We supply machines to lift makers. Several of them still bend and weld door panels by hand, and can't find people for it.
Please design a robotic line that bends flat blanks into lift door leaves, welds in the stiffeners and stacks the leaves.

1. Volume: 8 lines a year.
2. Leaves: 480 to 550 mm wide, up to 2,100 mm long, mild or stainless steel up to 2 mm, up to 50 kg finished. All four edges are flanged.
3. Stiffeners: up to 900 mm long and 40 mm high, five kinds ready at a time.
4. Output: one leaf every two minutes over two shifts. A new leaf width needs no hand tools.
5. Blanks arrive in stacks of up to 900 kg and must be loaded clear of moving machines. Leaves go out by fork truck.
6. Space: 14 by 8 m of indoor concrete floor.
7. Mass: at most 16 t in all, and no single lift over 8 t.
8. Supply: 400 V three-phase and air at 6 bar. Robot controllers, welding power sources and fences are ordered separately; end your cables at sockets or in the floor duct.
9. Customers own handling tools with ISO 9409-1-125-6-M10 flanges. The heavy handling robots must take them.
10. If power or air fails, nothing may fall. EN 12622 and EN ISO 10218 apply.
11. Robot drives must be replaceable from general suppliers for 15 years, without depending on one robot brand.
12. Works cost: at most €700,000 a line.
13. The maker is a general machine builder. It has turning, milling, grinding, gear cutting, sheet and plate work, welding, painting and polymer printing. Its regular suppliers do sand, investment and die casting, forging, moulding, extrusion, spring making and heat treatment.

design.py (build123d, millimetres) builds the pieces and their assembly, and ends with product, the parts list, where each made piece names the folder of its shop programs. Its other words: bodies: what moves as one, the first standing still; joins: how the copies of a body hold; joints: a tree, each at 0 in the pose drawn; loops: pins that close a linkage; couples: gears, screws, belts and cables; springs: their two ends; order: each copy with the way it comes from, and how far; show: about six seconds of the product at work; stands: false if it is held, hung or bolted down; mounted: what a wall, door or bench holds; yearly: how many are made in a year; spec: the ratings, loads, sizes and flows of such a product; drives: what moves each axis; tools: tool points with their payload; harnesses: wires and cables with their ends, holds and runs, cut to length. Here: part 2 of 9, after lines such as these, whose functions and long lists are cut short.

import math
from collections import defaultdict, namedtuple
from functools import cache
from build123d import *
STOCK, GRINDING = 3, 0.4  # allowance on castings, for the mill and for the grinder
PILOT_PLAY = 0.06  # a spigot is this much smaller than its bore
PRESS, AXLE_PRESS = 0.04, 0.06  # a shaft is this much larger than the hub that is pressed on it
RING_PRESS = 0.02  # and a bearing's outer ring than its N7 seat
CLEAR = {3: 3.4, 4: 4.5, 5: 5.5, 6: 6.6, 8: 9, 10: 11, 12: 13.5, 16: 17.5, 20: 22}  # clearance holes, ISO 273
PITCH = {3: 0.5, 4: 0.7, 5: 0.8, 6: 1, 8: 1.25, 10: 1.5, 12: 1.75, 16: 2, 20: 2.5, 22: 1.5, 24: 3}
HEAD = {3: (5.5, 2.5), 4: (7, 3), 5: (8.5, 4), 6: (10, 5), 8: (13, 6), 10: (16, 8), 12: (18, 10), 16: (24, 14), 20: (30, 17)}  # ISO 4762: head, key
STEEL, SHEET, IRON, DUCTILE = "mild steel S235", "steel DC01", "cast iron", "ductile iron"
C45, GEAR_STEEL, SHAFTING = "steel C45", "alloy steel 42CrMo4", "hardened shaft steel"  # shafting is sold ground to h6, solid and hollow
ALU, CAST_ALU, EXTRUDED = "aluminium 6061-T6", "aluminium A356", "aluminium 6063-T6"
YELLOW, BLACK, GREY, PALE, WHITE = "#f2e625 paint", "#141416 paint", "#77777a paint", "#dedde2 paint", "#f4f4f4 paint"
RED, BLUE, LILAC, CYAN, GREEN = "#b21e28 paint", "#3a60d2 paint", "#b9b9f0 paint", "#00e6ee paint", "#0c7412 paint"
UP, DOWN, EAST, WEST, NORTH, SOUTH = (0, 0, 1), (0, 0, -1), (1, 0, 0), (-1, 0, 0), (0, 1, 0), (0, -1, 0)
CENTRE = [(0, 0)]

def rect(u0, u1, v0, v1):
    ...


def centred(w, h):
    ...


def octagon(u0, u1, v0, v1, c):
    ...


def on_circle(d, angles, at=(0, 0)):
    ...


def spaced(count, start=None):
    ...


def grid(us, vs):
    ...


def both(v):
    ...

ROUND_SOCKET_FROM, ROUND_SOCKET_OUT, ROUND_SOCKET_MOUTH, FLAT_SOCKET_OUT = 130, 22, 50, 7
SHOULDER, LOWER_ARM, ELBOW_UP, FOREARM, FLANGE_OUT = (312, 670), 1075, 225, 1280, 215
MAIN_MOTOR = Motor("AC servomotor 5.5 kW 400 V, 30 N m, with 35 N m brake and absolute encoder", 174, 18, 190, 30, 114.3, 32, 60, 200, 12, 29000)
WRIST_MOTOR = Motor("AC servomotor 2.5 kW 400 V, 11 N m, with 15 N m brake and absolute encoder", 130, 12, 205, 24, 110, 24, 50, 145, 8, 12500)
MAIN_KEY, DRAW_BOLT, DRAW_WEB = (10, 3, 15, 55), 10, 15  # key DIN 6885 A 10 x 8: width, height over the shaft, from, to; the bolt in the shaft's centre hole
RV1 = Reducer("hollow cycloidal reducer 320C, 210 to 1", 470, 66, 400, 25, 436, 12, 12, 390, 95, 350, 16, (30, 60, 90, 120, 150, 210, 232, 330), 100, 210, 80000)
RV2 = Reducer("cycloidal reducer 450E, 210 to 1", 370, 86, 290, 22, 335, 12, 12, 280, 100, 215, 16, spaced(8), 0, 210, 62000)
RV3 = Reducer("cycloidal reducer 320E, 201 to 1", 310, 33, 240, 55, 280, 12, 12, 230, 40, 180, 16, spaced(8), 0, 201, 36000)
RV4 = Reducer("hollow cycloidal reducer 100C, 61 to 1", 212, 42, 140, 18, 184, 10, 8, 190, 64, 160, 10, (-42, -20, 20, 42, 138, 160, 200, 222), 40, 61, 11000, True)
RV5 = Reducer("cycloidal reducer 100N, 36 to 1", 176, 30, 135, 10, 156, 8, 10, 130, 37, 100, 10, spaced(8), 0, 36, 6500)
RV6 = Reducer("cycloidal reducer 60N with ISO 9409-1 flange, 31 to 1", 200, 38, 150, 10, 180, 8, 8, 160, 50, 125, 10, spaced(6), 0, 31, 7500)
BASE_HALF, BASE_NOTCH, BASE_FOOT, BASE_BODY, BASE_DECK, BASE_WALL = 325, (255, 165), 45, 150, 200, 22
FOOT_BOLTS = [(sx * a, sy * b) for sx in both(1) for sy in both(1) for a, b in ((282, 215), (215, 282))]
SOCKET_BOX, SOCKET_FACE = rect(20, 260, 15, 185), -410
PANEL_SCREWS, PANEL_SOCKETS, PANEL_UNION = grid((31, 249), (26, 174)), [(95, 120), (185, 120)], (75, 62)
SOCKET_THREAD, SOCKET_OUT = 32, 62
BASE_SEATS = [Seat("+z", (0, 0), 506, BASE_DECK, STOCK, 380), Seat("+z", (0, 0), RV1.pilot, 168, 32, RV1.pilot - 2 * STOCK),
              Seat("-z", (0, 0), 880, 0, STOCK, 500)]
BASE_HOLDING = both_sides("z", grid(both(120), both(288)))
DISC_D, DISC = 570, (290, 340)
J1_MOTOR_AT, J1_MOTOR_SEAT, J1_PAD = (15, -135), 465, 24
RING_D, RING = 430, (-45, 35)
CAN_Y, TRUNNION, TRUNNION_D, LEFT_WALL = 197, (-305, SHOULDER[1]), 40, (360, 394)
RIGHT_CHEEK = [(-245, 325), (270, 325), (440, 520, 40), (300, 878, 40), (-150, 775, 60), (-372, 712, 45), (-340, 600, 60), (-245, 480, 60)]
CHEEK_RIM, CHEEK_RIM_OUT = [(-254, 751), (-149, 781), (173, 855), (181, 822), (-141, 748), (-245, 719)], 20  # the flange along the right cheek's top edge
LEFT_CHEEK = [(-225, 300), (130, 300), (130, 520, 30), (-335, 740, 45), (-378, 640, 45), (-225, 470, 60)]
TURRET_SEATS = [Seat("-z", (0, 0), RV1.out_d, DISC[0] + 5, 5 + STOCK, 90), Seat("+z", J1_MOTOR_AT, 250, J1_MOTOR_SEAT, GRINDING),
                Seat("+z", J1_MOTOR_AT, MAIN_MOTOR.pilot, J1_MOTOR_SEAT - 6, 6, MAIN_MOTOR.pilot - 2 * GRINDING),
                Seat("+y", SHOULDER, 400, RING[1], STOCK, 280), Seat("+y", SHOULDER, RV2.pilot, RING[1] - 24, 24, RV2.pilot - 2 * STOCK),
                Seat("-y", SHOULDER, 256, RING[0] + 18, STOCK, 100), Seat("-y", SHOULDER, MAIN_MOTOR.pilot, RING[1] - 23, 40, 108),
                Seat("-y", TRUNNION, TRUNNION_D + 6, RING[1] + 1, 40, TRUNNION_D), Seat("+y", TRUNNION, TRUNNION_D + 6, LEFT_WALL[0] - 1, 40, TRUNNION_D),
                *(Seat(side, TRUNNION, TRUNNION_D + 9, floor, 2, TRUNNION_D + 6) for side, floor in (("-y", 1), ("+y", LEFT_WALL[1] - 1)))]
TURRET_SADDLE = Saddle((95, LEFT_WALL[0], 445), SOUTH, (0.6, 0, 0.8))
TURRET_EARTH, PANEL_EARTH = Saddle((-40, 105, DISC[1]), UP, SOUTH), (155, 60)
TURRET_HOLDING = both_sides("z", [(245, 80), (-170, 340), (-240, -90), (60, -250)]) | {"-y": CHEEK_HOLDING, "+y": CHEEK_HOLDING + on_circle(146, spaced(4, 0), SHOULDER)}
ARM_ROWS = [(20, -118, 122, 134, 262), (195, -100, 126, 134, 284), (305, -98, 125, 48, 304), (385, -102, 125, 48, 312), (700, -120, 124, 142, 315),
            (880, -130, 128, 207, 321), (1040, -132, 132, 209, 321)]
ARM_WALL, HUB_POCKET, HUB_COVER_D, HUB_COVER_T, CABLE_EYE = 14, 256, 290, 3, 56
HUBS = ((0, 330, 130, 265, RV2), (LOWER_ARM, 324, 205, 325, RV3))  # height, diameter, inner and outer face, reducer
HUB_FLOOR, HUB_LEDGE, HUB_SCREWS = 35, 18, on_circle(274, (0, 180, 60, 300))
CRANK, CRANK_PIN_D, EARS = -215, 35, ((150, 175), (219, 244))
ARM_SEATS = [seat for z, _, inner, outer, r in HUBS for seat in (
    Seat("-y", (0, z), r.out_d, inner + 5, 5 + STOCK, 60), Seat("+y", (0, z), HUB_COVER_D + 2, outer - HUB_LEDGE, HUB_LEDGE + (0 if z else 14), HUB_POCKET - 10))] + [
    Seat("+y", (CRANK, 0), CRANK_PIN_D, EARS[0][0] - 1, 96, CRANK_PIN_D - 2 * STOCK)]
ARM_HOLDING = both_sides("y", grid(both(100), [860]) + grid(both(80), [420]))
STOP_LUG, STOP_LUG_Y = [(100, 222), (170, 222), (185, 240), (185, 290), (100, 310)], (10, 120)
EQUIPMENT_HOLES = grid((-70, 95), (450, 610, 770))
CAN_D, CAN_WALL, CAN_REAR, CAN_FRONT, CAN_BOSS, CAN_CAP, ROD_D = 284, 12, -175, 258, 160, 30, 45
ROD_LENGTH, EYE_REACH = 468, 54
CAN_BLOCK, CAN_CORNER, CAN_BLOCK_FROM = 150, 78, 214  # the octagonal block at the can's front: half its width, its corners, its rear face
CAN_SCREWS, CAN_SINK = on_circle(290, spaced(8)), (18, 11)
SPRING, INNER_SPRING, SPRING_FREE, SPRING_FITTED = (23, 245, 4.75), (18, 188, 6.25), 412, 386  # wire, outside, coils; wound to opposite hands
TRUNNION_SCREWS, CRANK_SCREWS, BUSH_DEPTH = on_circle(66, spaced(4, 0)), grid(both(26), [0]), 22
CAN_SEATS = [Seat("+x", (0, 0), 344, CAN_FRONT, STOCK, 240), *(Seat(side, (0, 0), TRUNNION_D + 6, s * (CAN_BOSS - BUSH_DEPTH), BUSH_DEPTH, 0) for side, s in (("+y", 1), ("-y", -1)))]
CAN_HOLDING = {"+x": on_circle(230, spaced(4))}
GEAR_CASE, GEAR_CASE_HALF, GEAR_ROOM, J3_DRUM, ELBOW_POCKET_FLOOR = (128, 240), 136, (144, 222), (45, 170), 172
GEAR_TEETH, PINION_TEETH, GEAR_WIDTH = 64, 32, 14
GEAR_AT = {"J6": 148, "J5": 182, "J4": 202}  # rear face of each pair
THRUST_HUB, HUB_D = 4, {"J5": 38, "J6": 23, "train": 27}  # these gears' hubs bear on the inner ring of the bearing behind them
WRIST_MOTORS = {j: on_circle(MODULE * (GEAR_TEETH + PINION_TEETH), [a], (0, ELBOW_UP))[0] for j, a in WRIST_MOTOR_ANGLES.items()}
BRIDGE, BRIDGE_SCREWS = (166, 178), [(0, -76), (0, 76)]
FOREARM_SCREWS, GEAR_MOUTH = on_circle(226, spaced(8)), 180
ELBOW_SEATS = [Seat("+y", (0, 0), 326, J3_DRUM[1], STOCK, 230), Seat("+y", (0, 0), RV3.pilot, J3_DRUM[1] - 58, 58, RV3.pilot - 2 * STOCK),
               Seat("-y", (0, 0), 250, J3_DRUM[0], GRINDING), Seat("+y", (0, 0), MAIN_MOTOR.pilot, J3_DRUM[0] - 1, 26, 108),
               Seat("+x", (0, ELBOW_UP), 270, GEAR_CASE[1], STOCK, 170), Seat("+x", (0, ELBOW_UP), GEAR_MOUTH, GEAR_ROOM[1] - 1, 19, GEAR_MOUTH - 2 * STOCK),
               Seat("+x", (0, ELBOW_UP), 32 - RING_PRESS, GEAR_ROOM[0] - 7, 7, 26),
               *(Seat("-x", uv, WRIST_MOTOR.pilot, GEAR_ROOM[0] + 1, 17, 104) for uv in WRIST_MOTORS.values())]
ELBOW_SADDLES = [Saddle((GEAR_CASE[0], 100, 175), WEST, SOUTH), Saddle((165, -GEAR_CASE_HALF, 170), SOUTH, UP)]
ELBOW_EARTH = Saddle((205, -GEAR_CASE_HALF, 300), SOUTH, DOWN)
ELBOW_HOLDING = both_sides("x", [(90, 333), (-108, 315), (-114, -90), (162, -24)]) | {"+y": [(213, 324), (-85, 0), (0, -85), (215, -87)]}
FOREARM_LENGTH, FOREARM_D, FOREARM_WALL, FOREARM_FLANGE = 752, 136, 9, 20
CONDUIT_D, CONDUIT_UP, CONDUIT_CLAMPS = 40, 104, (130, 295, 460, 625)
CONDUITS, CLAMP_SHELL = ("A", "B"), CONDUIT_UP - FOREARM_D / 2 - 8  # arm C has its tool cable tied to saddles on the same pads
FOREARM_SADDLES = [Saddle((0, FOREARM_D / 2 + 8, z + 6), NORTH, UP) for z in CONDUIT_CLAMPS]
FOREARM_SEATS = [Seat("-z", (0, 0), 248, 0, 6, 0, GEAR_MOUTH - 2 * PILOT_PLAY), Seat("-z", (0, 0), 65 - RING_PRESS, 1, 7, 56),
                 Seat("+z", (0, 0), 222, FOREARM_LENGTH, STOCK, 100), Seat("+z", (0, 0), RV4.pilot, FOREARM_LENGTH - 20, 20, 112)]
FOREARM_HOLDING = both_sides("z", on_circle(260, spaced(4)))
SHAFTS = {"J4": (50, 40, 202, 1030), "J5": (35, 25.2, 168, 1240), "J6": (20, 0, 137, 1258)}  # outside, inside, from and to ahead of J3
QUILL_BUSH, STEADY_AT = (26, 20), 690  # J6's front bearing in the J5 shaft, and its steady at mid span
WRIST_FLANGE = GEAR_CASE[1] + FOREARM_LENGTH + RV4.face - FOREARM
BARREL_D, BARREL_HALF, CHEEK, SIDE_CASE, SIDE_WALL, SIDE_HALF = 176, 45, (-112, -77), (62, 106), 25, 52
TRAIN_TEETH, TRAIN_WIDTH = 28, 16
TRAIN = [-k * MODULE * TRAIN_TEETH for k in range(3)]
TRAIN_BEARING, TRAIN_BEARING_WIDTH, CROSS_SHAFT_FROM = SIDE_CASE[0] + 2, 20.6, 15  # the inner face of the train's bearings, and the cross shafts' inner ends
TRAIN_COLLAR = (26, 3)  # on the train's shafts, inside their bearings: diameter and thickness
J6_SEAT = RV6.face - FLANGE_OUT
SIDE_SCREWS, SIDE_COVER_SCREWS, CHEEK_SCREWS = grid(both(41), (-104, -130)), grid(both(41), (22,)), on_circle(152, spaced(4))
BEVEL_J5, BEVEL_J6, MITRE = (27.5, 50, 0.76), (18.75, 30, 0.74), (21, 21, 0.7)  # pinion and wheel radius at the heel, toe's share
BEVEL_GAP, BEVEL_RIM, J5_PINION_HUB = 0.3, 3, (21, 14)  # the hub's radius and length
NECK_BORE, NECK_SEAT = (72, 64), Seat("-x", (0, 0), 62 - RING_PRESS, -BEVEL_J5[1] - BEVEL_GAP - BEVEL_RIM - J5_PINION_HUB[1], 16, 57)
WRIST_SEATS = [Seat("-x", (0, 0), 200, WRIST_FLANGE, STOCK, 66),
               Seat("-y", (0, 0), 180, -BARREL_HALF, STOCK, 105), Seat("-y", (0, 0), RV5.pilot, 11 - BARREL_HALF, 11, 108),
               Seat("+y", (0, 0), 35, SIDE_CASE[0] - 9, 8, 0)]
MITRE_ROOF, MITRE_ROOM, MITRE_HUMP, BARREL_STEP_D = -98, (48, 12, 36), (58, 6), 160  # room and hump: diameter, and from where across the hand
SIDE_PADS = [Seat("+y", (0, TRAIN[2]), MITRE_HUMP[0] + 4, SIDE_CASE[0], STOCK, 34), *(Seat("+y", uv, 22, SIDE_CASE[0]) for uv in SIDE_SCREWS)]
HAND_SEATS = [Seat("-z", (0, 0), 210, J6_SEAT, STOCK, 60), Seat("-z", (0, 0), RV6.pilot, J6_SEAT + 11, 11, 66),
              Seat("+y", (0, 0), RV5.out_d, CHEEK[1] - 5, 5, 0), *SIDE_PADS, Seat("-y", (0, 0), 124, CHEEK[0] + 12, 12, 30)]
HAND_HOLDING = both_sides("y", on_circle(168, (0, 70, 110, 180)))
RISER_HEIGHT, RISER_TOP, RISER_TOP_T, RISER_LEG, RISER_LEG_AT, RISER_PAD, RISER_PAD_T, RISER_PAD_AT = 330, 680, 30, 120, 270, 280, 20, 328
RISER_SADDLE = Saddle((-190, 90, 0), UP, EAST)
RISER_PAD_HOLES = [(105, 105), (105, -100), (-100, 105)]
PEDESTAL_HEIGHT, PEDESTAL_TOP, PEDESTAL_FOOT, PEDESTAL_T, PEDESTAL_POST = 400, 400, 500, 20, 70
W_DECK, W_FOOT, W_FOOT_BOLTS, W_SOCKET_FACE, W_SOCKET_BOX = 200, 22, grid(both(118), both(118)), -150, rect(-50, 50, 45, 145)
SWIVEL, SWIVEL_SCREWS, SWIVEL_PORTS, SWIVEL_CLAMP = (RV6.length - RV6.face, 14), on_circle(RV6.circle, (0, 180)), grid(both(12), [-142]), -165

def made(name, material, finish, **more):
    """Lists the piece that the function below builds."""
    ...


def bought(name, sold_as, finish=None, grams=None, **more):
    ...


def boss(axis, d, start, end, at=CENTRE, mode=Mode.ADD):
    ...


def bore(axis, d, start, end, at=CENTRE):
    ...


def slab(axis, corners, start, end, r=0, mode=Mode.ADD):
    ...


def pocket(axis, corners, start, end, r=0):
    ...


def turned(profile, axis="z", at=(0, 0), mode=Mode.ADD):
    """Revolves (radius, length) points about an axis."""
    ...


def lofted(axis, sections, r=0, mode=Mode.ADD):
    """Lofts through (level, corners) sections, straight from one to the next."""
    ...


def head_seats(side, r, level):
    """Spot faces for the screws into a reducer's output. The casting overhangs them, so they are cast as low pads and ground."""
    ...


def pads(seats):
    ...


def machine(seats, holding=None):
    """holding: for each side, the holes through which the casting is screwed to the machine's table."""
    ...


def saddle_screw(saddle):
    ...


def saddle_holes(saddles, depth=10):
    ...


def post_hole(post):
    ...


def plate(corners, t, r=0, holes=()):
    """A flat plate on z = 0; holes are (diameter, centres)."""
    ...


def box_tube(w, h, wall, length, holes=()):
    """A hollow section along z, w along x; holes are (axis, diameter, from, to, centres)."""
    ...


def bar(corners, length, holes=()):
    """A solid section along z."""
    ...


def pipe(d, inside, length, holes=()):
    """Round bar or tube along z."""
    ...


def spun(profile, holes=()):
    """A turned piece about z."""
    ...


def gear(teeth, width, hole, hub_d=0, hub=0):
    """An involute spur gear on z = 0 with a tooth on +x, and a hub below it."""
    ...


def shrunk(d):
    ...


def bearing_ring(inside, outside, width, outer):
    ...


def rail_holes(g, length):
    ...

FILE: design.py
def guide_rail(g, length):
    """A profile rail along z, standing on y = 0."""
    w, spots = g.size / 2, grid([0], rail_holes(g, length))
    waist = [(w, 0), (w, 0.4 * g.rail), (0.75 * w, 0.5 * g.rail), (0.75 * w, 0.65 * g.rail), (w, 0.75 * g.rail), (w, g.rail)]
    return bar(waist + [(-x, y) for x, y in waist[::-1]], length, [("y", CLEAR[g.screw], 0, g.rail, spots), ("y", HEAD[g.screw][0] + 0.6, g.rail - g.sunk, g.rail, spots)])


def carriage_screws(g):
    return grid(both(g.holes[0] / 2), both(g.holes[1] / 2))


def guide_carriage(g):
    w = g.size / 2 + 0.03
    waist = [(g.width / 2, g.height), (g.width / 2, 0.3 * g.rail), (w, 0.3 * g.rail), (w, 0.4 * g.rail + 0.03), (0.75 * w + 0.02, 0.5 * g.rail + 0.03),
             (0.75 * w + 0.02, 0.65 * g.rail - 0.03), (w, 0.75 * g.rail - 0.03), (w, g.rail + 0.05)]
    with BuildPart() as p:
        slab("z", waist + [(-x, y) for x, y in waist[::-1]], -g.length / 2, g.length / 2)
        bore("y", g.screw, g.height - 1.6 * g.screw, g.height, carriage_screws(g))
    return p.part


def carriage_threads(g):
    return [{"male": False, "d": g.screw, "pitch": PITCH[g.screw], "from": [x, g.height, z], "to": [x, g.height - 1.6 * g.screw, z]} for x, z in carriage_screws(g)]


def stud(d, start, end):
    return [{"male": True, "d": d, "pitch": PITCH[d], "from": [0, 0, start], "to": [0, 0, end]}]


def tapped(d, at, start, end):
    """Threads of a bought unit, along its z."""
    return [{"male": False, "d": d, "pitch": PITCH[d], "from": [x, y, start], "to": [x, y, end]} for x, y in at]


def motor_screws(m, at=(0, 0)):
    return on_circle(m.circle, spaced(4), at)


def motor_socket(m):
    """The middle of its mouth, and the way that the plug comes out."""
    if m.square >= ROUND_SOCKET_FROM:
        return (m.square / 2 + ROUND_SOCKET_OUT, 0, ROUND_SOCKET_MOUTH - m.length), UP
    return (m.square / 2 + FLAT_SOCKET_OUT, 0, -0.8 * m.length), EAST


def motor_stator(m):
    """Flange on z = 0, body toward -z with the brake in its rear, socket on +x; a small motor has its encoder in the same housing."""
    h = m.square / 2
    with BuildPart() as p:
        slab("z", octagon(-h, h, -h, h, 0.06 * m.square), -m.flange, 0)
        slab("z", octagon(-h, h, -h, h, 0.3 * m.square), -m.length, -m.flange)
        boss("z", m.pilot - PILOT_PLAY, 0, 3)
        x, _, z = motor_socket(m)[0]
        if m.square >= ROUND_SOCKET_FROM:
            slab("y", [(h - 1, z - 44), (x + 13, z - 44, 12), (x + 13, z - 18), (h - 1, z - 18)], -13, 13)
            boss("z", 23, z - 19, z, [(x, 0)])
        else:
            slab("x", rect(-5.5, 5.5, z - 9, z + 9), h - 1, x)
            add(motor_encoder(m))
        bore("z", 0.6 * m.square + 1, -0.75 * m.length, -m.flange)  # air gap
        bore("z", m.shaft + 0.1, -m.length + 4, 3)
        bore("z", CLEAR[m.screw], -m.flange, 0, motor_screws(m))
    return p.part


def motor_rotor(m):
    r, core = m.shaft / 2, 0.3 * m.square
    return spun([(0, -m.length + 4.2), (r, -m.length + 4.2), (r, -0.75 * m.length + 0.2), (core, -0.75 * m.length + 0.2), (core, -m.flange - 0.2),
                 (r, -m.flange - 0.2), (r, m.reach - 0.8), (r - 0.8, m.reach), (0, m.reach)])


def motor_encoder(m):
    h = 0.47 * m.square
    with BuildPart() as p:
        slab("z", octagon(-h, h, -h, h, 0.28 * m.square), -m.length - 0.3 * m.cap, -m.length)
        turned([(0, -m.length - m.cap), (0.24 * m.square, -m.length - m.cap), (0.28 * m.square, -m.length - 0.3 * m.cap), (0, -m.length - 0.3 * m.cap)])
    return p.part


def case_screws(r, at=(0, 0)):
    return on_circle(r.circle, spaced(r.count), at)


def output_screws(r, at=(0, 0)):
    return on_circle(r.out_circle, r.angles, at)


def case_seat(r):
    """Height of the faces under the heads of the case screws."""
    return r.length - r.screw - 1


def carrier_d(r):
    return min(r.out_d, r.pilot - 10)


def reducer_case(r):
    """Ring gear with the outer races of the main bearings; it seats on z = 0."""
    inside = carrier_d(r) / 2 + 0.1
    with BuildPart() as p:
        turned([(inside, -r.sunk), ((r.pilot - PILOT_PLAY) / 2 - 1, -r.sunk), ((r.pilot - PILOT_PLAY) / 2, 1 - r.sunk), ((r.pilot - PILOT_PLAY) / 2, 0),
                (r.d / 2, 0), (r.d / 2, r.length), (inside, r.length)])
        if r.tapped:
            bore("z", r.screw, 0, 2.5 * r.screw, case_screws(r))
        else:
            bore("z", CLEAR[r.screw], 0, r.length, case_screws(r))
            bore("z", HEAD[r.screw][0] + 1.5, case_seat(r), r.length, case_screws(r))
    return p.part


def reducer_output(r, input_d, input_at=(0, 0), input_from=None):
    """Carrier with cranks and discs, whose teeth aren't drawn; its face stands at r.face."""
    body, out = carrier_d(r) / 2, (r.out_d - PILOT_PLAY) / 2
    with BuildPart() as p:
        turned([(0, 0.5 - r.sunk), (body, 0.5 - r.sunk), (body, r.length + 1), (out, r.length + 1), (out, r.face - 1), (out - 1, r.face), (0, r.face)])
        if r.bore:
            bore("z", r.bore, -r.sunk, r.face)
        bore("z", input_d + 0.2, *(input_from or (-r.sunk, r.length - 3)), [input_at])
        bore("z", r.out_screw, r.face - 2 * r.out_screw, r.face, output_screws(r))
    return p.part


def case_threads(r):
    return tapped(r.screw, case_screws(r), 0, 2.5 * r.screw) if r.tapped else []


def output_threads(r):
    return tapped(r.out_screw, output_screws(r), r.face, r.face - 2 * r.out_screw)


# ---------------------------------------------------------------- heavy arm
def base_outline(inset):
    a, (b, c) = BASE_HALF - inset, (v - 0.7 * inset for v in BASE_NOTCH)
    return [(x * math.cos(t) - y * math.sin(t), x * math.sin(t) + y * math.cos(t)) for t in (0, math.pi / 2, math.pi, -math.pi / 2) for x, y in ((a, c), (b, c), (c, b), (c, a))]


@cache
def heavy_base_casting():
    with BuildPart() as p:
        slab("z", octagon(-BASE_HALF + 2, BASE_HALF - 2, -BASE_HALF + 2, BASE_HALF - 2, 40), -STOCK, BASE_FOOT)
        lofted("z", [(-STOCK, base_outline(0)), (BASE_BODY, base_outline(4))])
        turned([(0, BASE_BODY - 1), (286, BASE_BODY - 1), (280, BASE_BODY + 16), (250, BASE_DECK + STOCK), (0, BASE_DECK + STOCK)])
        slab("x", SOCKET_BOX, SOCKET_FACE, -BASE_HALF + 8, 10)
        for side in both(1):  # hard stops of J1
            slab("x", rect(side * 140 - 18, side * 140 + 18, BASE_BODY - 5, BASE_DECK + 15), 262, 318, 6)
        lofted("z", [(-STOCK, base_outline(BASE_WALL)), (BASE_BODY - BASE_WALL, base_outline(BASE_WALL + 4))], mode=Mode.SUBTRACT)
        turned([(0, 100), (258, 100), (258, 150), (240, 170), (RV1.pilot / 2 - STOCK, 170), (RV1.pilot / 2 - STOCK, 210), (0, 210)], mode=Mode.SUBTRACT)
        pocket("x", rect(42, 238, 37, 163), SOCKET_FACE, -BASE_HALF - 10, 10)
        pocket("x", rect(48, 145, 30, 126), -BASE_HALF - 11, -240, 10)  # cable way
        pocket("x", rect(-30, 30, -STOCK, 55), 290, BASE_HALF + 1)  # drain
    return p.part


@made("Heavy base", IRON, "#6b6a70 paint")
def make_heavy_base():
    with BuildPart() as p:
        add(heavy_base_casting())
        machine(BASE_SEATS, BASE_HOLDING)
        bore("z", CLEAR[20] + 2, 0, BASE_FOOT, FOOT_BOLTS)
        bore("z", RV1.screw, BASE_DECK - 32, BASE_DECK, case_screws(RV1))
        bore("x", 6, SOCKET_FACE, SOCKET_FACE + 14, PANEL_SCREWS)
    return p.part


@made("Heavy socket panel", STEEL, GREY)
def make_heavy_socket_panel():
    return plate(SOCKET_BOX, 3, 10, [(CLEAR[6], PANEL_SCREWS), (SOCKET_THREAD + 0.3, PANEL_SOCKETS), (12.3, [PANEL_UNION])])


@bought("Base socket", "circular panel socket 50-way 630 V, crimp contacts to 20 A", "zinc", 190, threads=[{"male": True, "d": SOCKET_THREAD, "pitch": 1.5, "from": [0, 0, 3], "to": [0, 0, -12]}])
def make_base_socket():
    r = SOCKET_THREAD / 2
    return spun([(0, -12), (r, -12), (r, 3), (r + 7, 3), (r + 7, 9), (r + 3, 9), (r + 3, SOCKET_OUT), (r - 1, SOCKET_OUT), (r - 1, 40), (0, 40)])


@bought("Socket nut", "lock nut M32 x 1.5, brass", "nickel", 18, threads=[{"male": False, "d": SOCKET_THREAD, "pitch": 1.5, "from": [0, 0, 0], "to": [0, 0, 5]}])
def make_socket_nut():
    return plate(on_circle(42, spaced(6)), 5, holes=[(SOCKET_THREAD, CENTRE)])


TURRET_PADS = head_seats("+z", RV1, DISC[1])


@cache
def turret_casting():
    top, pad = J1_MOTOR_SEAT + GRINDING, MAIN_MOTOR.square / 2
    with BuildPart() as p:
        turned([(0, DISC[0]), (DISC_D / 2 - 2, DISC[0]), (DISC_D / 2, DISC[0] + 25), (DISC_D / 2 - 14, DISC[1] - 12), (DISC_D / 2 - 20, DISC[1]), (0, DISC[1])])
        slab("z", rect(-222, 127, 150, LEFT_WALL[1] - 2), DISC[0] + 12, DISC[1] - 2)
        slab("y", RIGHT_CHEEK, 0, RING[1] - 1)
        slab("y", LEFT_CHEEK, *LEFT_WALL)
        boss("y", RING_D, RING[0], RING[1], [SHOULDER])
        boss("y", 394, RING[1], RING[1] + STOCK, [SHOULDER])
        slab("y", [(165, 325), (262, 325), (425, 520), (200, 560)], RING[0] + 3, 2)
        for x in (-220, 100):  # ribs under the balancer
            slab("x", [(215, 330), (LEFT_WALL[0] + 2, 330), (LEFT_WALL[0] + 2, 400), (310, 400)], x, x + 25)
        slab("x", [(30, 330), (LEFT_WALL[0] + 2, 330), (LEFT_WALL[0] + 2, 440), (300, 415), (90, 415), (30, 450)], -219, -196)  # rib between the cheeks
        slab("x", [(-150, 330), (2, 330), (2, 385), (-110, 356)], -215, -190)
        slab("x", [(-252, 330), (-70, 330), (-70, 366), (-215, 366), (-252, 352)], -88, -62)  # rib from the rim toward the motor
        slab("z", rect(-96, -54, -280, -246), DISC[0] + 14, 356, 6)  # its lug, for the zero mark
        slab("x", [(-215, 330), (-30, 330), (-30, 440), (-75, 440), (-190, 362), (-215, 362)], 174, 200)  # gusset under the shoulder
        slab("z", rect(140, 205, -236, -165), DISC[0] + 16, 362, 8)  # hard stop of J1
        for x in (215, 260):  # ribs under the shoulder's motor
            slab("x", [(RING[0] + 5, 400 + (x - 215) // 2), (RING[0] + 5, 492), (RING[0] - 40, 492), (RING[0] - 40, 478)], x, x + 22)
        slab("y", [(425, 505), (452, 468), (522, 492), (510, 560), (470, 560)], RING[0] + 4, RING[1] - 4, 6)  # hard stop of J2
        slab("y", CHEEK_RIM, -CHEEK_RIM_OUT, RING[1] - 6)
        slab("y", rect(-240, -180, 668, 700), -14, 2, 8)  # pad for the transport lug
        boss("z", 116, DISC[1] - 5, top - J1_PAD + 1, [J1_MOTOR_AT])
        slab("z", rect(J1_MOTOR_AT[0] - pad, J1_MOTOR_AT[0] + pad, J1_MOTOR_AT[1] - pad, J1_MOTOR_AT[1] + pad), J1_MOTOR_SEAT - J1_PAD, top, 12)
        pads(TURRET_PADS)
        bore("z", 70, DISC[0], top, [J1_MOTOR_AT])
        bore("z", MAIN_MOTOR.pilot - 2 * GRINDING, J1_MOTOR_SEAT - 6, top, [J1_MOTOR_AT])
        bore("z", RV1.bore, DISC[0], DISC[1] + 1)
        pocket("y", rect(-60, 60, DISC[1], 495), -1, RING[1])  # cable way
        pocket("y", rect(-110, -10, 490, 540), LEFT_WALL[0], LEFT_WALL[1], 22)  # sling eye
        bore("y", RV2.pilot - 2 * STOCK, RING[1] - 24, RING[1] + STOCK, [SHOULDER])
        bore("y", 256, RING[0], RING[0] + 18 - STOCK, [SHOULDER])
        bore("y", 108, RING[0], RING[1], [SHOULDER])
        bore("y", TRUNNION_D, -1, LEFT_WALL[1], [TRUNNION])
    return p.part


@made("Turret", DUCTILE, YELLOW)
def make_turret():
    with BuildPart() as p:
        add(turret_casting())
        machine(TURRET_SEATS + TURRET_PADS, TURRET_HOLDING)
        bore("z", CLEAR[RV1.out_screw], *DISC, output_screws(RV1))
        bore("z", MAIN_MOTOR.screw, J1_MOTOR_SEAT - J1_PAD, J1_MOTOR_SEAT, motor_screws(MAIN_MOTOR, J1_MOTOR_AT))
        bore("y", RV2.screw, RING[1] - 22, RING[1], case_screws(RV2, SHOULDER))
        bore("y", MAIN_MOTOR.screw, RING[0] + 18, RING[0] + 40, motor_screws(MAIN_MOTOR, SHOULDER))
        for ends in ((0, 16), (LEFT_WALL[1] - 16, LEFT_WALL[1])):
            bore("y", 8, *ends, around(TRUNNION, TRUNNION_SCREWS))
        saddle_holes([TURRET_SADDLE], LEFT_WALL[1] - LEFT_WALL[0])
        post_hole(TURRET_EARTH)
    return p.part


def arm_section(x0, x1, y0, y1, wall=0):
    """Widest at the parting, with draft to both sides."""
    x0, x1, y0, y1, parting = x0 + wall, x1 - wall, y0 + wall, y1 - wall, 235
    c = 16 - 0.5 * wall
    return [(x0 + 4 + c, y0), (x1 - 4 - c, y0), (x1 - 4, y0 + c), (x1, parting), (x1 - 2, y1 - c / 2), (x1 - 2 - c / 2, y1),
            (x0 + 2 + c / 2, y1), (x0 + 2, y1 - c / 2), (x0, parting), (x0 + 4, y0 + c)]


@cache
def lower_arm_casting():
    with BuildPart() as p:
        lofted("z", [(z, arm_section(*row)) for z, *row in ARM_ROWS])
        for z, d, inner, outer, _ in HUBS:
            turned([(0, inner), (d / 2 - 8, inner), (d / 2 - 2, inner + 6), (d / 2, 235), (d / 2 - 1, outer - 6), (d / 2 - 7, outer), (0, outer)], "y", (0, z))
        for ear in EARS:
            slab("y", [(-135, -75), (CRANK - 40, -38, 36), (CRANK - 40, 38, 36), (-135, 75)], *ear)
        slab("y", STOP_LUG, *STOP_LUG_Y)  # hard stop of J2
        lofted("z", [(z, arm_section(*row, ARM_WALL)) for z, *row in ARM_ROWS[1:-1]], mode=Mode.SUBTRACT)
        for (z, _, inner, outer, _), reach in zip(HUBS, (ARM_ROWS[1][0] + 5, ARM_ROWS[-2][0] - 5)):
            bore("y", HUB_POCKET, inner + HUB_FLOOR, outer + 20, [(0, z)])
            bore("y", 70, inner, outer, [(0, z)])
            pocket("z", rect(-70, 70, inner + HUB_FLOOR + 1, outer - HUB_LEDGE - (12 if z else 6)), min(z, reach), max(z, reach), 12)  # cable way
        bore("y", CRANK_PIN_D - 2 * STOCK, EARS[0][0], EARS[1][1], [(CRANK, 0)])
    return p.part


@made("Lower arm", IRON, YELLOW)
def make_lower_arm():
    with BuildPart() as p:
        add(lower_arm_casting())
        machine(ARM_SEATS, ARM_HOLDING)
        for z, _, inner, outer, r in HUBS:
            bore("y", CLEAR[r.out_screw], inner, inner + HUB_FLOOR, output_screws(r, (0, z)))
            bore("y", 6, outer - HUB_LEDGE - 13, outer, [(x, z + v) for x, v in HUB_SCREWS[:2]])
        bore("y", 10, 290, 330, EQUIPMENT_HOLES)
        bore("y", 6, EARS[1][1] - 12, EARS[1][1], around((CRANK, 0), CRANK_SCREWS))
    return p.part


@made("Hub cover", STEEL, YELLOW)
def make_hub_cover():
    return pipe(HUB_COVER_D, CABLE_EYE, HUB_COVER_T, [("z", CLEAR[6], 0, HUB_COVER_T, HUB_SCREWS[:2])])


@cache
def balancer_can_casting():
    r = CAN_D / 2
    with BuildPart() as p:
        turned([(0, CAN_REAR - 10), (80, CAN_REAR - 10), (86, CAN_REAR), (r - 2, CAN_REAR, 28), (r, 0), (r, CAN_FRONT), (0, CAN_FRONT)], "x")
        slab("x", octagon(-CAN_BLOCK, CAN_BLOCK, -CAN_BLOCK, CAN_BLOCK, CAN_CORNER), CAN_BLOCK_FROM, CAN_FRONT + STOCK, 14)
        boss("y", 84, -CAN_BOSS, CAN_BOSS)
        turned([(0, CAN_REAR + 4), (76, CAN_REAR + 4), (82, CAN_REAR + CAN_WALL), (r - CAN_WALL - 1, CAN_REAR + CAN_WALL, 16), (r - CAN_WALL - 1, CAN_FRONT + STOCK), (0, CAN_FRONT + STOCK)],
               "x", mode=Mode.SUBTRACT)
    return p.part


@made("Balancer can", IRON, YELLOW)
def make_balancer_can():
    with BuildPart() as p:
        add(balancer_can_casting())
        machine(CAN_SEATS, CAN_HOLDING)
        bore("x", 10, CAN_FRONT - 20, CAN_FRONT, CAN_SCREWS)
    return p.part


@made("Balancer cap", STEEL, YELLOW)
def make_balancer_cap():
    """The front half of the octagonal block, with its screws sunk."""
    with BuildPart() as p:
        slab("z", octagon(-CAN_BLOCK, CAN_BLOCK, -CAN_BLOCK, CAN_BLOCK, CAN_CORNER), 0, CAN_CAP, 14)
        bore("z", ROD_D + 5, 0, CAN_CAP)
        bore("z", CLEAR[10], 0, CAN_CAP, CAN_SCREWS)
        bore("z", CAN_SINK[0], CAN_CAP - CAN_SINK[1], CAN_CAP, CAN_SCREWS)
    return p.part


@made("Balancer rod", SHAFTING, "steel")
def make_balancer_rod():
    """Both ends are tapped: for the piston's screw and for the eye's shank."""
    return pipe(ROD_D, 0, ROD_LENGTH, [("z", 20, 0, 46), ("z", 24, ROD_LENGTH - 42, ROD_LENGTH)])


@made("Balancer piston", STEEL, "blackened steel")
def make_balancer_piston():
    return spun([(CLEAR[20] / 2, 0), (124, 0), (126, 2), (126, 20), (74, 20), (74, 27), (73, 28), (CLEAR[20] / 2, 28)])


@made("Balancer spring", "spring steel", "blackened steel")
def make_balancer_spring():
    wire, outside, _ = SPRING
    return pipe(outside, outside - 2 * wire, SPRING_FITTED)


@made("Inner balancer spring", "spring steel", "blackened steel")
def make_inner_balancer_spring():
    wire, outside, _ = INNER_SPRING
    return pipe(outside, outside - 2 * wire, SPRING_FITTED)


@bought("Balancer eye", "rod end 35 mm, male M24, maintenance-free", "blackened steel", 1400,
        threads=[{"male": True, "d": 24, "pitch": 3, "from": [0, 0, -EYE_REACH], "to": [0, 0, -EYE_REACH - 36]}])
def make_balancer_eye():
    with BuildPart() as p:
        boss("y", 72, -19, 19)
        boss("z", 42, -EYE_REACH, -20)
        boss("z", 24, -EYE_REACH - 36, -EYE_REACH)
        bore("y", CRANK_PIN_D, -22, 22)
    return p.part


@made("Crank pin", GEAR_STEEL, "blackened steel")
def make_crank_pin():
    r, length = (CRANK_PIN_D - PILOT_PLAY) / 2, EARS[1][1] - EARS[0][0]
    return spun([(0, -length), (r - 1, -length), (r, 2 - length), (r, 0), (33, 0), (33, 7), (32, 8), (0, 8)], [("z", CLEAR[6], 0, 8, CRANK_SCREWS)])


@made("Trunnion pin", GEAR_STEEL, "blackened steel")
def make_trunnion_pin():
    r, length, shoulder = TRUNNION_D / 2 - 0.04, 57, CAN_Y - CAN_BOSS - 1
    seat = (TRUNNION_D + 6 - PILOT_PLAY) / 2
    return spun([(0, -length), (r - 1, -length), (r, 2 - length), (r, -shoulder), (seat, -shoulder), (seat, 0), (42, 0), (42, 12), (40, 14), (0, 14)],
                [("z", CLEAR[8], 0, 14, TRUNNION_SCREWS)])


@bought("Trunnion bush", "plain bush 40 x 46 x 20, bronze", "bronze", 68)
def make_trunnion_bush():
    return pipe(TRUNNION_D + 6 + PRESS, TRUNNION_D, 20)


@bought("Rod bush", "wrapped plain bush 45 x 50 x 30, bronze", "bronze", 95)
def make_rod_bush():
    return pipe(ROD_D + 5 + PRESS, ROD_D + 0.08, CAN_CAP)


@cache
def elbow_case_casting():
    h, (rear, front) = GEAR_CASE_HALF, GEAR_CASE
    with BuildPart() as p:
        slab("x", rect(-h, h, -115, ELBOW_UP + h), rear, front, 16)
        boss("x", 264, front, front + STOCK, [(0, ELBOW_UP)])
        turned([(0, J3_DRUM[0] - GRINDING), (123, J3_DRUM[0] - GRINDING), (140, J3_DRUM[0] + 4), (150, J3_DRUM[0] + 70), (161, J3_DRUM[1] - 34),
                (161, J3_DRUM[1] + STOCK), (0, J3_DRUM[1] + STOCK)], "y")
        slab("z", rect(rear + 12, front - 12, -90, 90), ELBOW_UP + h - 2, ELBOW_UP + h + 10, 10)  # equipment pad
        pocket("x", rect(20 - h, h - 20, ELBOW_UP - h + 20, ELBOW_UP + h - 20), *GEAR_ROOM, 20)
        pocket("x", rect(14 - h, 20, -101, ELBOW_UP - h + 4), rear, front - 14, 14)  # open pocket under the gear room
        pocket("x", rect(10, h - 14, -101, ELBOW_UP - h + 4), ELBOW_POCKET_FLOOR, front - 14, 14)
        boss("x", 18, GEAR_ROOM[0], BRIDGE[0], [(y, z + ELBOW_UP) for y, z in BRIDGE_SCREWS])
        bore("x", GEAR_MOUTH - 2 * STOCK, GEAR_ROOM[1], front + STOCK, [(0, ELBOW_UP)])
        bore("x", 26, GEAR_ROOM[0] - 9, GEAR_ROOM[0], [(0, ELBOW_UP)])
        bore("x", 104, rear, GEAR_ROOM[0], list(WRIST_MOTORS.values()))
        bore("y", RV3.pilot - 2 * STOCK, J3_DRUM[0] + 25, J3_DRUM[1] + STOCK)
        bore("y", 108, 0, J3_DRUM[1])
    return p.part


@made("Elbow case", IRON, YELLOW)
def make_elbow_case():
    with BuildPart() as p:
        add(elbow_case_casting())
        machine(ELBOW_SEATS, ELBOW_HOLDING)
        bore("y", RV3.screw, J3_DRUM[1] - 22, J3_DRUM[1], case_screws(RV3))
        bore("y", MAIN_MOTOR.screw, J3_DRUM[0], J3_DRUM[0] + 25, motor_screws(MAIN_MOTOR))
        bore("x", WRIST_MOTOR.screw, GEAR_CASE[0], GEAR_CASE[0] + 16, [s for uv in WRIST_MOTORS.values() for s in motor_screws(WRIST_MOTOR, uv)])
        bore("x", 12, GEAR_ROOM[1], GEAR_CASE[1], [(y, z + ELBOW_UP) for y, z in FOREARM_SCREWS])
        bore("x", 8, BRIDGE[0] - 16, BRIDGE[0], [(y, z + ELBOW_UP) for y, z in BRIDGE_SCREWS])
        saddle_holes(ELBOW_SADDLES)
        post_hole(ELBOW_EARTH)
    return p.part


@made("Bearing bridge", ALU, "aluminium")
def make_bearing_bridge():
    t = BRIDGE[1] - BRIDGE[0]
    with BuildPart() as p:
        slab("z", centred(56, 168), 0, t, 14)
        bore("z", 43, 0, t)
        bore("z", 47 - RING_PRESS, t - 7, t)
        bore("z", CLEAR[8], 0, t, BRIDGE_SCREWS)
    return p.part


@made("J4 gear", GEAR_STEEL, "steel")
def make_j4_gear():
    return gear(GEAR_TEETH, GEAR_WIDTH, shrunk(SHAFTS["J4"][0]))


@made("J5 gear", GEAR_STEEL, "steel")
def make_j5_gear():
    return gear(GEAR_TEETH, GEAR_WIDTH, shrunk(SHAFTS["J5"][0]), HUB_D["J5"], THRUST_HUB)


@made("J6 gear", GEAR_STEEL, "steel")
def make_j6_gear():
    return gear(GEAR_TEETH, GEAR_WIDTH, shrunk(SHAFTS["J6"][0]), HUB_D["J6"], THRUST_HUB)


def wrist_pinion(joint):
    return gear(PINION_TEETH, GEAR_WIDTH, shrunk(WRIST_MOTOR.shaft), 40, GEAR_AT[joint] - GEAR_CASE[0] - 6)


@made("J4 pinion", GEAR_STEEL, "steel")
def make_j4_pinion():
    return wrist_pinion("J4")


@made("J5 pinion", GEAR_STEEL, "steel")
def make_j5_pinion():
    return wrist_pinion("J5")


@made("J6 pinion", GEAR_STEEL, "steel")
def make_j6_pinion():
    return wrist_pinion("J6")


def wrist_shaft(joint):
    outside, inside, start, end = SHAFTS[joint]
    return pipe(outside, inside, end - start)


@made("J4 shaft", SHAFTING, "steel")
def make_j4_shaft():
    return wrist_shaft("J4")


@made("J5 shaft", SHAFTING, "steel")
def make_j5_shaft():
    outside, inside, start, end = SHAFTS["J5"]
    return pipe(outside, inside, end - start, [("z", QUILL_BUSH[0], end - start - QUILL_BUSH[1], end - start)])


@bought("Quill bush", "drawn cup needle bearing HK2020, 20 x 26 x 20", "steel", 24)
def make_quill_bush():
    return pipe(QUILL_BUSH[0] + PRESS, SHAFTS["J6"][0] + 0.04, QUILL_BUSH[1])


@bought("Shaft steady", "sintered bronze bush 20 x 24 x 20, ISO 2795", "bronze", 19)
def make_shaft_steady():
    return pipe(24, SHAFTS["J6"][0] - PRESS, 20)

@made("J6 shaft", SHAFTING, "steel")
def make_j6_shaft():
    return wrist_shaft("J6")


@cache
def forearm_casting():
    r, end, t = FOREARM_D / 2, FOREARM_LENGTH, FOREARM_FLANGE
    inner = r - FOREARM_WALL
    with BuildPart() as p:
        turned([(28, -6), (GEAR_MOUTH / 2 + STOCK, -6), (GEAR_MOUTH / 2 + STOCK, -STOCK), (122, -STOCK), (123, 6), (136, 6), (136, t), (98, t), (96, t + 34, 12), (r + 2, t + 66, 30), (r, 400),
                (r, end - t - 40, 40), (r + 12, end - t - 14), (r + 12, end - t), (107, end - t), (107, end + STOCK), (inner - 3, end + STOCK), (inner - 3, end - t - 10),
                (inner, end - t - 40), (inner, t + 60, 20), (82, t + 28, 8), (82, 12), (28, 12)])
        for z in CONDUIT_CLAMPS:
            slab("z", rect(-32, 32, r - 12, r + 8), z - 12, z + 12)
        bore("z", 2 * inner, 100, end - 100)
    return p.part


@made("Forearm", IRON, YELLOW)
def make_forearm():
    r = FOREARM_D / 2
    with BuildPart() as p:
        add(forearm_casting())
        machine(FOREARM_SEATS, FOREARM_HOLDING)
        bore("z", CLEAR[12], 0, FOREARM_FLANGE, FOREARM_SCREWS)
        bore("z", CLEAR[RV4.screw], FOREARM_LENGTH - FOREARM_FLANGE, FOREARM_LENGTH, case_screws(RV4))
        bore("y", 6, r - 5, r + 8, grid(both(26), CONDUIT_CLAMPS))
        saddle_holes(FOREARM_SADDLES)
    return p.part


@made("Forearm conduit", EXTRUDED, "#f6c49c paint")
def make_forearm_conduit():
    return pipe(CONDUIT_D, CONDUIT_D - 4, CONDUIT_CLAMPS[-1] - CONDUIT_CLAMPS[0] + 50)


@bought("Conduit clamp", "half of a pipe clamp 40 mm, polypropylene, DIN 3015", "black plastic", 24)
def make_conduit_clamp():
    with BuildPart() as p:
        slab("z", [(-33, 0), (-33, -CLAMP_SHELL, 3), (33, -CLAMP_SHELL, 3), (33, 0)], -10, 10)
        bore("z", CONDUIT_D - 0.1, -10, 10)
        bore("y", CLEAR[6], -CLAMP_SHELL, 0, grid(both(26), [0]))
        bore("y", 11, -CLAMP_SHELL, 6 - CLAMP_SHELL, grid(both(26), [0]))
    return p.part


WRIST_PADS = head_seats("+x", RV4, WRIST_FLANGE + 20)


@cache
def wrist_housing_casting():
    neck = [(WRIST_FLANGE + 18, 56, 54), (-165, 55, 52), (-120, 48, 44), (-60, 43, 43)]  # along x: half height, half width
    with BuildPart() as p:
        boss("x", RV4.out_d, WRIST_FLANGE - STOCK, WRIST_FLANGE + 20)
        lofted("x", [(x, centred(2 * w, 2 * h)) for x, h, w in neck], 36)
        turned([(0, -BARREL_HALF - STOCK), (BARREL_D / 2, -BARREL_HALF - STOCK), (BARREL_D / 2, -11), (BARREL_STEP_D / 2, -3), (BARREL_STEP_D / 2, BARREL_HALF, 12),
                (42, BARREL_HALF), (40, SIDE_CASE[0] - 1), (0, SIDE_CASE[0] - 1)], "y")
        pads(WRIST_PADS)
        bore("y", 110, -BARREL_HALF - STOCK, 33)
        bore("y", 24, 0, SIDE_CASE[0])
        bore("x", NECK_SEAT.hole, WRIST_FLANGE - STOCK, 0)
        mouth, seat = WRIST_FLANGE - STOCK, NECK_SEAT.floor - NECK_SEAT.rise
        turned([(0, mouth), (NECK_BORE[0] / 2, mouth), (NECK_BORE[1] / 2, seat), (0, seat)], "x", mode=Mode.SUBTRACT)
    return p.part


@made("Wrist housing", IRON, YELLOW)
def make_wrist_housing():
    with BuildPart() as p:
        add(wrist_housing_casting())
        machine([*WRIST_SEATS, NECK_SEAT, *WRIST_PADS])
        bore("x", CLEAR[RV4.out_screw], WRIST_FLANGE, WRIST_FLANGE + 20, output_screws(RV4))
        bore("y", RV5.screw, -BARREL_HALF, 15 - BARREL_HALF, case_screws(RV5))
    return p.part


@cache
def hand_housing_casting():
    with BuildPart() as p:
        turned([(0, CHEEK[0]), (88, CHEEK[0]), (100, CHEEK[0] + 12), (100, CHEEK[1]), (0, CHEEK[1])], "y")
        slab("y", [(-70, -62), (-50, J6_SEAT + 12), (50, J6_SEAT + 12), (70, -62)], CHEEK[0] + 14, CHEEK[1] - 1)
        slab("y", [(-50, -92), (-58, J6_SEAT + 12), (58, J6_SEAT + 12), (50, -92)], CHEEK[1] - 4, SIDE_CASE[0] - 2)
        for pad in SIDE_PADS:
            boss("y", pad.d - 4, MITRE_HUMP[1], pad.floor + pad.rise, [pad.at])
        boss("z", RV6.d, J6_SEAT - STOCK, J6_SEAT + 15)
        bore("z", 68, J6_SEAT - STOCK, MITRE_ROOF)
        bore("y", *MITRE_ROOM, [(0, TRAIN[2])])
        bore("y", SIDE_PADS[0].hole, MITRE_ROOM[1], SIDE_CASE[0] + STOCK, [(0, TRAIN[2])])
        bore("y", 30, *CHEEK)
    return p.part


@made("Hand housing", DUCTILE, YELLOW)
def make_hand_housing():
    with BuildPart() as p:
        add(hand_housing_casting())
        machine(HAND_SEATS, HAND_HOLDING)
        bore("y", CLEAR[RV5.out_screw], *CHEEK, output_screws(RV5))
        bore("y", 5, CHEEK[0], CHEEK[0] + 12, CHEEK_SCREWS)
        bore("y", 6, SIDE_CASE[0] - 14, SIDE_CASE[0], SIDE_SCREWS)
        bore("z", RV6.screw, J6_SEAT, J6_SEAT + 15, case_screws(RV6))
    return p.part


@made("Wrist cover", STEEL, YELLOW)
def make_wrist_cover():
    return pipe(172, 0, 5, [("z", CLEAR[5], 0, 5, CHEEK_SCREWS)])


SIDE_OUTLINE = octagon(-SIDE_HALF, SIDE_HALF, -149, 52, 14)
TRAIN_SEAT = TRAIN_BEARING + TRAIN_BEARING_WIDTH - SIDE_CASE[0]


@made("Side gear case", ALU, YELLOW)
def make_side_gear_case():
    """The bearings go in from the hand's side, against lips that take the bevel gears' thrust."""
    t = SIDE_CASE[1] - SIDE_CASE[0]
    shafts = [(0, v) for v in TRAIN]
    with BuildPart() as p:
        slab("z", SIDE_OUTLINE, 0, t)
        pocket("z", rect(-33, 33, TRAIN[2] - 33, 33), SIDE_WALL, t, 32)
        bore("z", 47 - RING_PRESS, 0, TRAIN_SEAT, shafts)
        bore("z", 40, 0, SIDE_WALL, shafts)
        bore("z", CLEAR[6], 0, t, SIDE_SCREWS)
        bore("z", 6, t - 14, t, SIDE_COVER_SCREWS)
    return p.part


@made("Side gear cover", STEEL, YELLOW)
def make_side_gear_cover():
    return plate(SIDE_OUTLINE, 5, holes=[(CLEAR[6], SIDE_SCREWS + SIDE_COVER_SCREWS)])


@made("Train gear", GEAR_STEEL, "steel")
def make_train_gear():
    return gear(TRAIN_TEETH, TRAIN_WIDTH, shrunk(20), HUB_D["train"], THRUST_HUB)


TRAIN_TOP = TRAIN_BEARING + TRAIN_BEARING_WIDTH + THRUST_HUB + TRAIN_WIDTH


def train_shaft(start):
    """Its collar bears on z = 0; the bearing's inner ring is caught between that and the gear's hub."""
    (d, t), top = TRAIN_COLLAR, TRAIN_TOP - TRAIN_BEARING
    inner_end = [(0, start), (9, start), (10, start + 1), (10, -t)] if start < -t else [(0, -t)]
    return spun([*inner_end, (d / 2, -t), (d / 2, 0), (10, 0), (10, top - 1), (9, top), (0, top)])


@made("Cross shaft", GEAR_STEEL, "steel")
def make_cross_shaft():
    return train_shaft(CROSS_SHAFT_FROM - TRAIN_BEARING)


@made("Idler shaft", GEAR_STEEL, "steel")
def make_idler_shaft():
    return train_shaft(-TRAIN_COLLAR[1])


def bevel(r, mate, toe, hole, hub_r, hub):
    """A bevel gear drawn at its pitch cone, with the apex at the origin and its back toward +z. Zerol teeth push it that way in both senses of turning."""
    r, heel, back = r - BEVEL_GAP, mate + BEVEL_GAP, mate + BEVEL_GAP + BEVEL_RIM
    return spun([(hole / 2, toe * heel), (toe * r, toe * heel), (r, heel), (r, back), (hub_r, back), (hub_r, back + hub), (hole / 2, back + hub)])


@bought("J5 bevel pinion", "zerol bevel gearbox set, 1.8 to 1", "steel", 160)
def make_j5_bevel_pinion():
    return bevel(BEVEL_J5[0], BEVEL_J5[1], BEVEL_J5[2], shrunk(SHAFTS["J5"][0]), *J5_PINION_HUB)


@bought("J5 bevel wheel", "zerol bevel gearbox set, 1.8 to 1", "steel", 480)
def make_j5_bevel_wheel():
    return bevel(BEVEL_J5[1], BEVEL_J5[0], BEVEL_J5[2], shrunk(20), 16, 2)


@bought("J6 bevel pinion", "zerol bevel gearbox set, 1.6 to 1", "steel", 60)
def make_j6_bevel_pinion():
    return bevel(BEVEL_J6[0], BEVEL_J6[1], BEVEL_J6[2], shrunk(20), 14, 3)


@bought("J6 bevel wheel", "zerol bevel gearbox set, 1.6 to 1", "steel", 170)
def make_j6_bevel_wheel():
    return bevel(BEVEL_J6[1], BEVEL_J6[0], BEVEL_J6[2], shrunk(20), 16, 8)


@bought("Mitre gear", "zerol mitre gearbox set, 1 to 1", "steel", 70)
def make_mitre_gear():
    return bevel(*MITRE, shrunk(20), 14, 4)


@bought("Wrist seal", "rotary shaft seal 20 x 35 x 7, NBR", "black rubber", 8, material="rubber NBR")
def make_wrist_seal():
    return spun([(17.5, 0), (17.5, 7), (15, 7), (15, 2), (12, 2), (12, 5), (10, 5), (10, 0)])


@bought("Main motor stator", MAIN_MOTOR.name, BLACK, 0.72 * MAIN_MOTOR.grams)
def make_main_motor_stator():
    return motor_stator(MAIN_MOTOR)


@bought("Main motor rotor", MAIN_MOTOR.name, "steel", 0.26 * MAIN_MOTOR.grams, threads=tapped(DRAW_BOLT, CENTRE, MAIN_MOTOR.reach, MAIN_MOTOR.reach - 24))
def make_main_motor_rotor():
    """It comes with its key, and a tapped centre hole to DIN 332."""
    width, proud, start, end = MAIN_KEY
    with BuildPart() as p:
        add(motor_rotor(MAIN_MOTOR))
        slab("x", rect(-width / 2, width / 2, start, end), MAIN_MOTOR.shaft / 2 - 5, MAIN_MOTOR.shaft / 2 + proud, 4.9)
        bore("z", DRAW_BOLT, MAIN_MOTOR.reach - 24, MAIN_MOTOR.reach)
    return p.part


@bought("Main motor encoder", MAIN_MOTOR.name, "#d01414 plastic", 0.02 * MAIN_MOTOR.grams)
def make_main_motor_encoder():
    return motor_encoder(MAIN_MOTOR)


@bought("Wrist motor stator", WRIST_MOTOR.name, BLACK, 0.72 * WRIST_MOTOR.grams)
def make_wrist_motor_stator():
    return motor_stator(WRIST_MOTOR)


@bought("Wrist motor rotor", WRIST_MOTOR.name, "steel", 0.26 * WRIST_MOTOR.grams)
def make_wrist_motor_rotor():
    return motor_rotor(WRIST_MOTOR)


@bought("Wrist motor encoder", WRIST_MOTOR.name, "#d01414 plastic", 0.02 * WRIST_MOTOR.grams)
def make_wrist_motor_encoder():
    return motor_encoder(WRIST_MOTOR)


def input_gear(m, d, length):
    """The reducer's input gear, a sleeve on the motor's shaft."""
    hole = shrunk(m.shaft) / 2
    return spun([(hole, 6), (d / 2, 6), (d / 2, length), (0, length), (0, m.reach + 2), (hole, m.reach + 2)])


def keyed_input_gear(length):
    """It slides onto a main motor's keyed shaft, and a bolt down its bore draws it against the shaft's end."""
    m, (width, proud, _, _) = MAIN_MOTOR, MAIN_KEY
    hole, web = m.shaft / 2 + 0.015, m.reach + DRAW_WEB
    with BuildPart() as p:
        turned([(hole + 1, 6), (23, 6), (23, length), (9, length), (9, web), (CLEAR[DRAW_BOLT] / 2, web), (CLEAR[DRAW_BOLT] / 2, m.reach), (hole, m.reach), (hole, 7)])
        pocket("z", rect(0, m.shaft / 2 + proud + 0.3, -width / 2 - 0.02, width / 2 + 0.02), 6, m.reach - 2)
    return p.part


@bought("J1 reducer case", RV1.name, BLACK, 0.4 * RV1.grams)
def make_j1_reducer_case():
    return reducer_case(RV1)


@bought("J1 reducer output", RV1.name, "steel", 0.57 * RV1.grams, threads=output_threads(RV1))
def make_j1_reducer_output():
    return reducer_output(RV1, 46, J1_MOTOR_AT, (45, RV1.face))


@bought("J1 input gear", RV1.name, "steel", 0.03 * RV1.grams)
def make_j1_input_gear():
    return keyed_input_gear(J1_MOTOR_SEAT - BASE_DECK - 46)


@bought("J2 reducer case", RV2.name, YELLOW, 0.4 * RV2.grams)
def make_j2_reducer_case():
    return reducer_case(RV2)


@bought("J2 reducer output", RV2.name, "steel", 0.58 * RV2.grams, threads=output_threads(RV2))
def make_j2_reducer_output():
    return reducer_output(RV2, 46)


@bought("J2 input gear", RV2.name, "steel", 0.02 * RV2.grams)
def make_j2_input_gear():
    return keyed_input_gear(140)


@bought("J3 reducer case", RV3.name, BLACK, 0.3 * RV3.grams)
def make_j3_reducer_case():
    return reducer_case(RV3)


@bought("J3 reducer output", RV3.name, "steel", 0.57 * RV3.grams, threads=output_threads(RV3))
def make_j3_reducer_output():
    return reducer_output(RV3, 46)


@bought("J3 input gear", RV3.name, "steel", 0.03 * RV3.grams)
def make_j3_input_gear():
    return keyed_input_gear(150)


@bought("J4 reducer case", RV4.name, BLACK, 0.45 * RV4.grams, threads=case_threads(RV4))
def make_j4_reducer_case():
    return reducer_case(RV4)


@bought("J4 reducer output", RV4.name, YELLOW, 0.5 * RV4.grams, threads=output_threads(RV4))
def make_j4_reducer_output():
    return reducer_output(RV4, 66)


@bought("J4 input gear", RV4.name, "steel", 0.05 * RV4.grams)
def make_j4_input_gear():
    return spun(rect(shrunk(SHAFTS["J4"][0]) / 2, 33, -RV4.sunk, RV4.length - 4))


@bought("J5 reducer case", RV5.name, YELLOW, 0.45 * RV5.grams)
def make_j5_reducer_case():
    return reducer_case(RV5)


@bought("J5 reducer output", RV5.name, "steel", 0.52 * RV5.grams, threads=output_threads(RV5))
def make_j5_reducer_output():
    return reducer_output(RV5, 20)


@bought("J5 input gear", RV5.name, "steel", 0.018 * RV5.grams)
def make_j5_input_gear():
    return spun([(0, -23), (10, -23), (10, RV5.length - 4), (0, RV5.length - 4)])


@bought("J6 reducer case", RV6.name, BLACK, 0.45 * RV6.grams, threads=tapped(8, SWIVEL_SCREWS, RV6.length, RV6.length - 16))
def make_j6_reducer_case():
    with BuildPart() as p:
        add(reducer_case(RV6))
        bore("z", 8, RV6.length - 16, RV6.length, SWIVEL_SCREWS)
    return p.part


@bought("Tool flange", RV6.name, "blackened steel", 0.52 * RV6.grams, threads=output_threads(RV6))
def make_tool_flange():
    """The J6 reducer's output: ISO 9409-1-125-6-M10, with its 80 mm pilot and 10 mm pin hole."""
    with BuildPart() as p:
        add(reducer_output(RV6, 20))
        bore("z", 80, RV6.face - 8, RV6.face)
        bore("z", 10, RV6.face - 12, RV6.face, on_circle(RV6.out_circle, [0]))
    return p.part


@bought("J6 input gear", RV6.name, "steel", 0.03 * RV6.grams)
def make_j6_input_gear():
    return spun([(0, -38), (10, -38), (10, RV6.length - 4), (0, RV6.length - 4)])


@bought("Bearing 6804 inner ring", "BEARING 6804", "steel")
def make_bearing_6804_inner_ring():
    return bearing_ring(20, 32, 7, outer=False)


@bought("Bearing 6804 outer ring", "BEARING 6804", "steel")
def make_bearing_6804_outer_ring():
    return bearing_ring(20, 32, 7, outer=True)


@bought("Bearing 6807 inner ring", "deep-groove ball bearing 6807, 35 x 47 x 7", "steel")
def make_bearing_6807_inner_ring():
    return bearing_ring(35, 47, 7, outer=False)


@bought("Bearing 6807 outer ring", "deep-groove ball bearing 6807, 35 x 47 x 7", "steel")
def make_bearing_6807_outer_ring():
    return bearing_ring(35, 47, 7, outer=True)


@bought("Bearing 6810 inner ring", "deep-groove ball bearing 6810, 50 x 65 x 7", "steel")
def make_bearing_6810_inner_ring():
    return bearing_ring(50, 65, 7, outer=False)


@bought("Bearing 6810 outer ring", "deep-groove ball bearing 6810, 50 x 65 x 7", "steel")
def make_bearing_6810_outer_ring():
    return bearing_ring(50, 65, 7, outer=True)


@bought("Bearing 6007 inner ring", "deep-groove ball bearing 6007, 35 x 62 x 14", "steel")
def make_bearing_6007_inner_ring():
    return bearing_ring(35, 62, 14, outer=False)


@bought("Bearing 6007 outer ring", "deep-groove ball bearing 6007, 35 x 62 x 14", "steel")
def make_bearing_6007_outer_ring():
    return bearing_ring(35, 62, 14, outer=True)


@bought("Bearing 3204 inner ring", "double-row angular contact ball bearing 3204, 20 x 47 x 20.6", "steel")
def make_bearing_3204_inner_ring():
    return bearing_ring(20, 47, TRAIN_BEARING_WIDTH, outer=False)


@bought("Bearing 3204 outer ring", "double-row angular contact ball bearing 3204, 20 x 47 x 20.6", "steel")
def make_bearing_3204_outer_ring():
    return bearing_ring(20, 47, TRAIN_BEARING_WIDTH, outer=True)


# ---------------------------------------------------------------- risers
RISER_LEG_LENGTH = RISER_HEIGHT - RISER_TOP_T - RISER_PAD_T


@made("Riser top", STEEL, WHITE)
def make_riser_top():
    return plate(centred(RISER_TOP, RISER_TOP), RISER_TOP_T, 20, [(20, FOOT_BOLTS), (300, CENTRE), (5, [saddle_screw(RISER_SADDLE)[:2]])])


@made("Riser pad", STEEL, WHITE)
def make_riser_pad():
    return plate(centred(RISER_PAD, RISER_PAD), RISER_PAD_T, 25, [(CLEAR[20], RISER_PAD_HOLES)])


@made("Riser leg", STEEL, LILAC)
def make_riser_leg():
    return box_tube(RISER_LEG, RISER_LEG, 6, RISER_LEG_LENGTH)


@made("Riser beam", STEEL, LILAC)
def make_riser_beam():
    return box_tube(80, 120, 5, 2 * RISER_LEG_AT - RISER_LEG)


@made("Riser gusset", STEEL, LILAC)
def make_riser_gusset():
    return plate([(0, 0), (115, 0), (115, 15), (12, 250), (0, 250)], 12)


# ---------------------------------------------------------------- welding arm
@made("Pedestal foot", STEEL, YELLOW)
def make_pedestal_foot():
    return plate(centred(PEDESTAL_FOOT, PEDESTAL_FOOT), PEDESTAL_T, 5, [(CLEAR[16], grid(both(222), both(222)))])


@made("Pedestal post", STEEL, YELLOW)
def make_pedestal_post():
    return box_tube(PEDESTAL_POST, PEDESTAL_POST, 4, PEDESTAL_HEIGHT - 2 * PEDESTAL_T)


@made("Pedestal top", STEEL, YELLOW)
def make_pedestal_top():
    return plate(centred(PEDESTAL_TOP, PEDESTAL_TOP), PEDESTAL_T, 5, [(16, W_FOOT_BOLTS)])
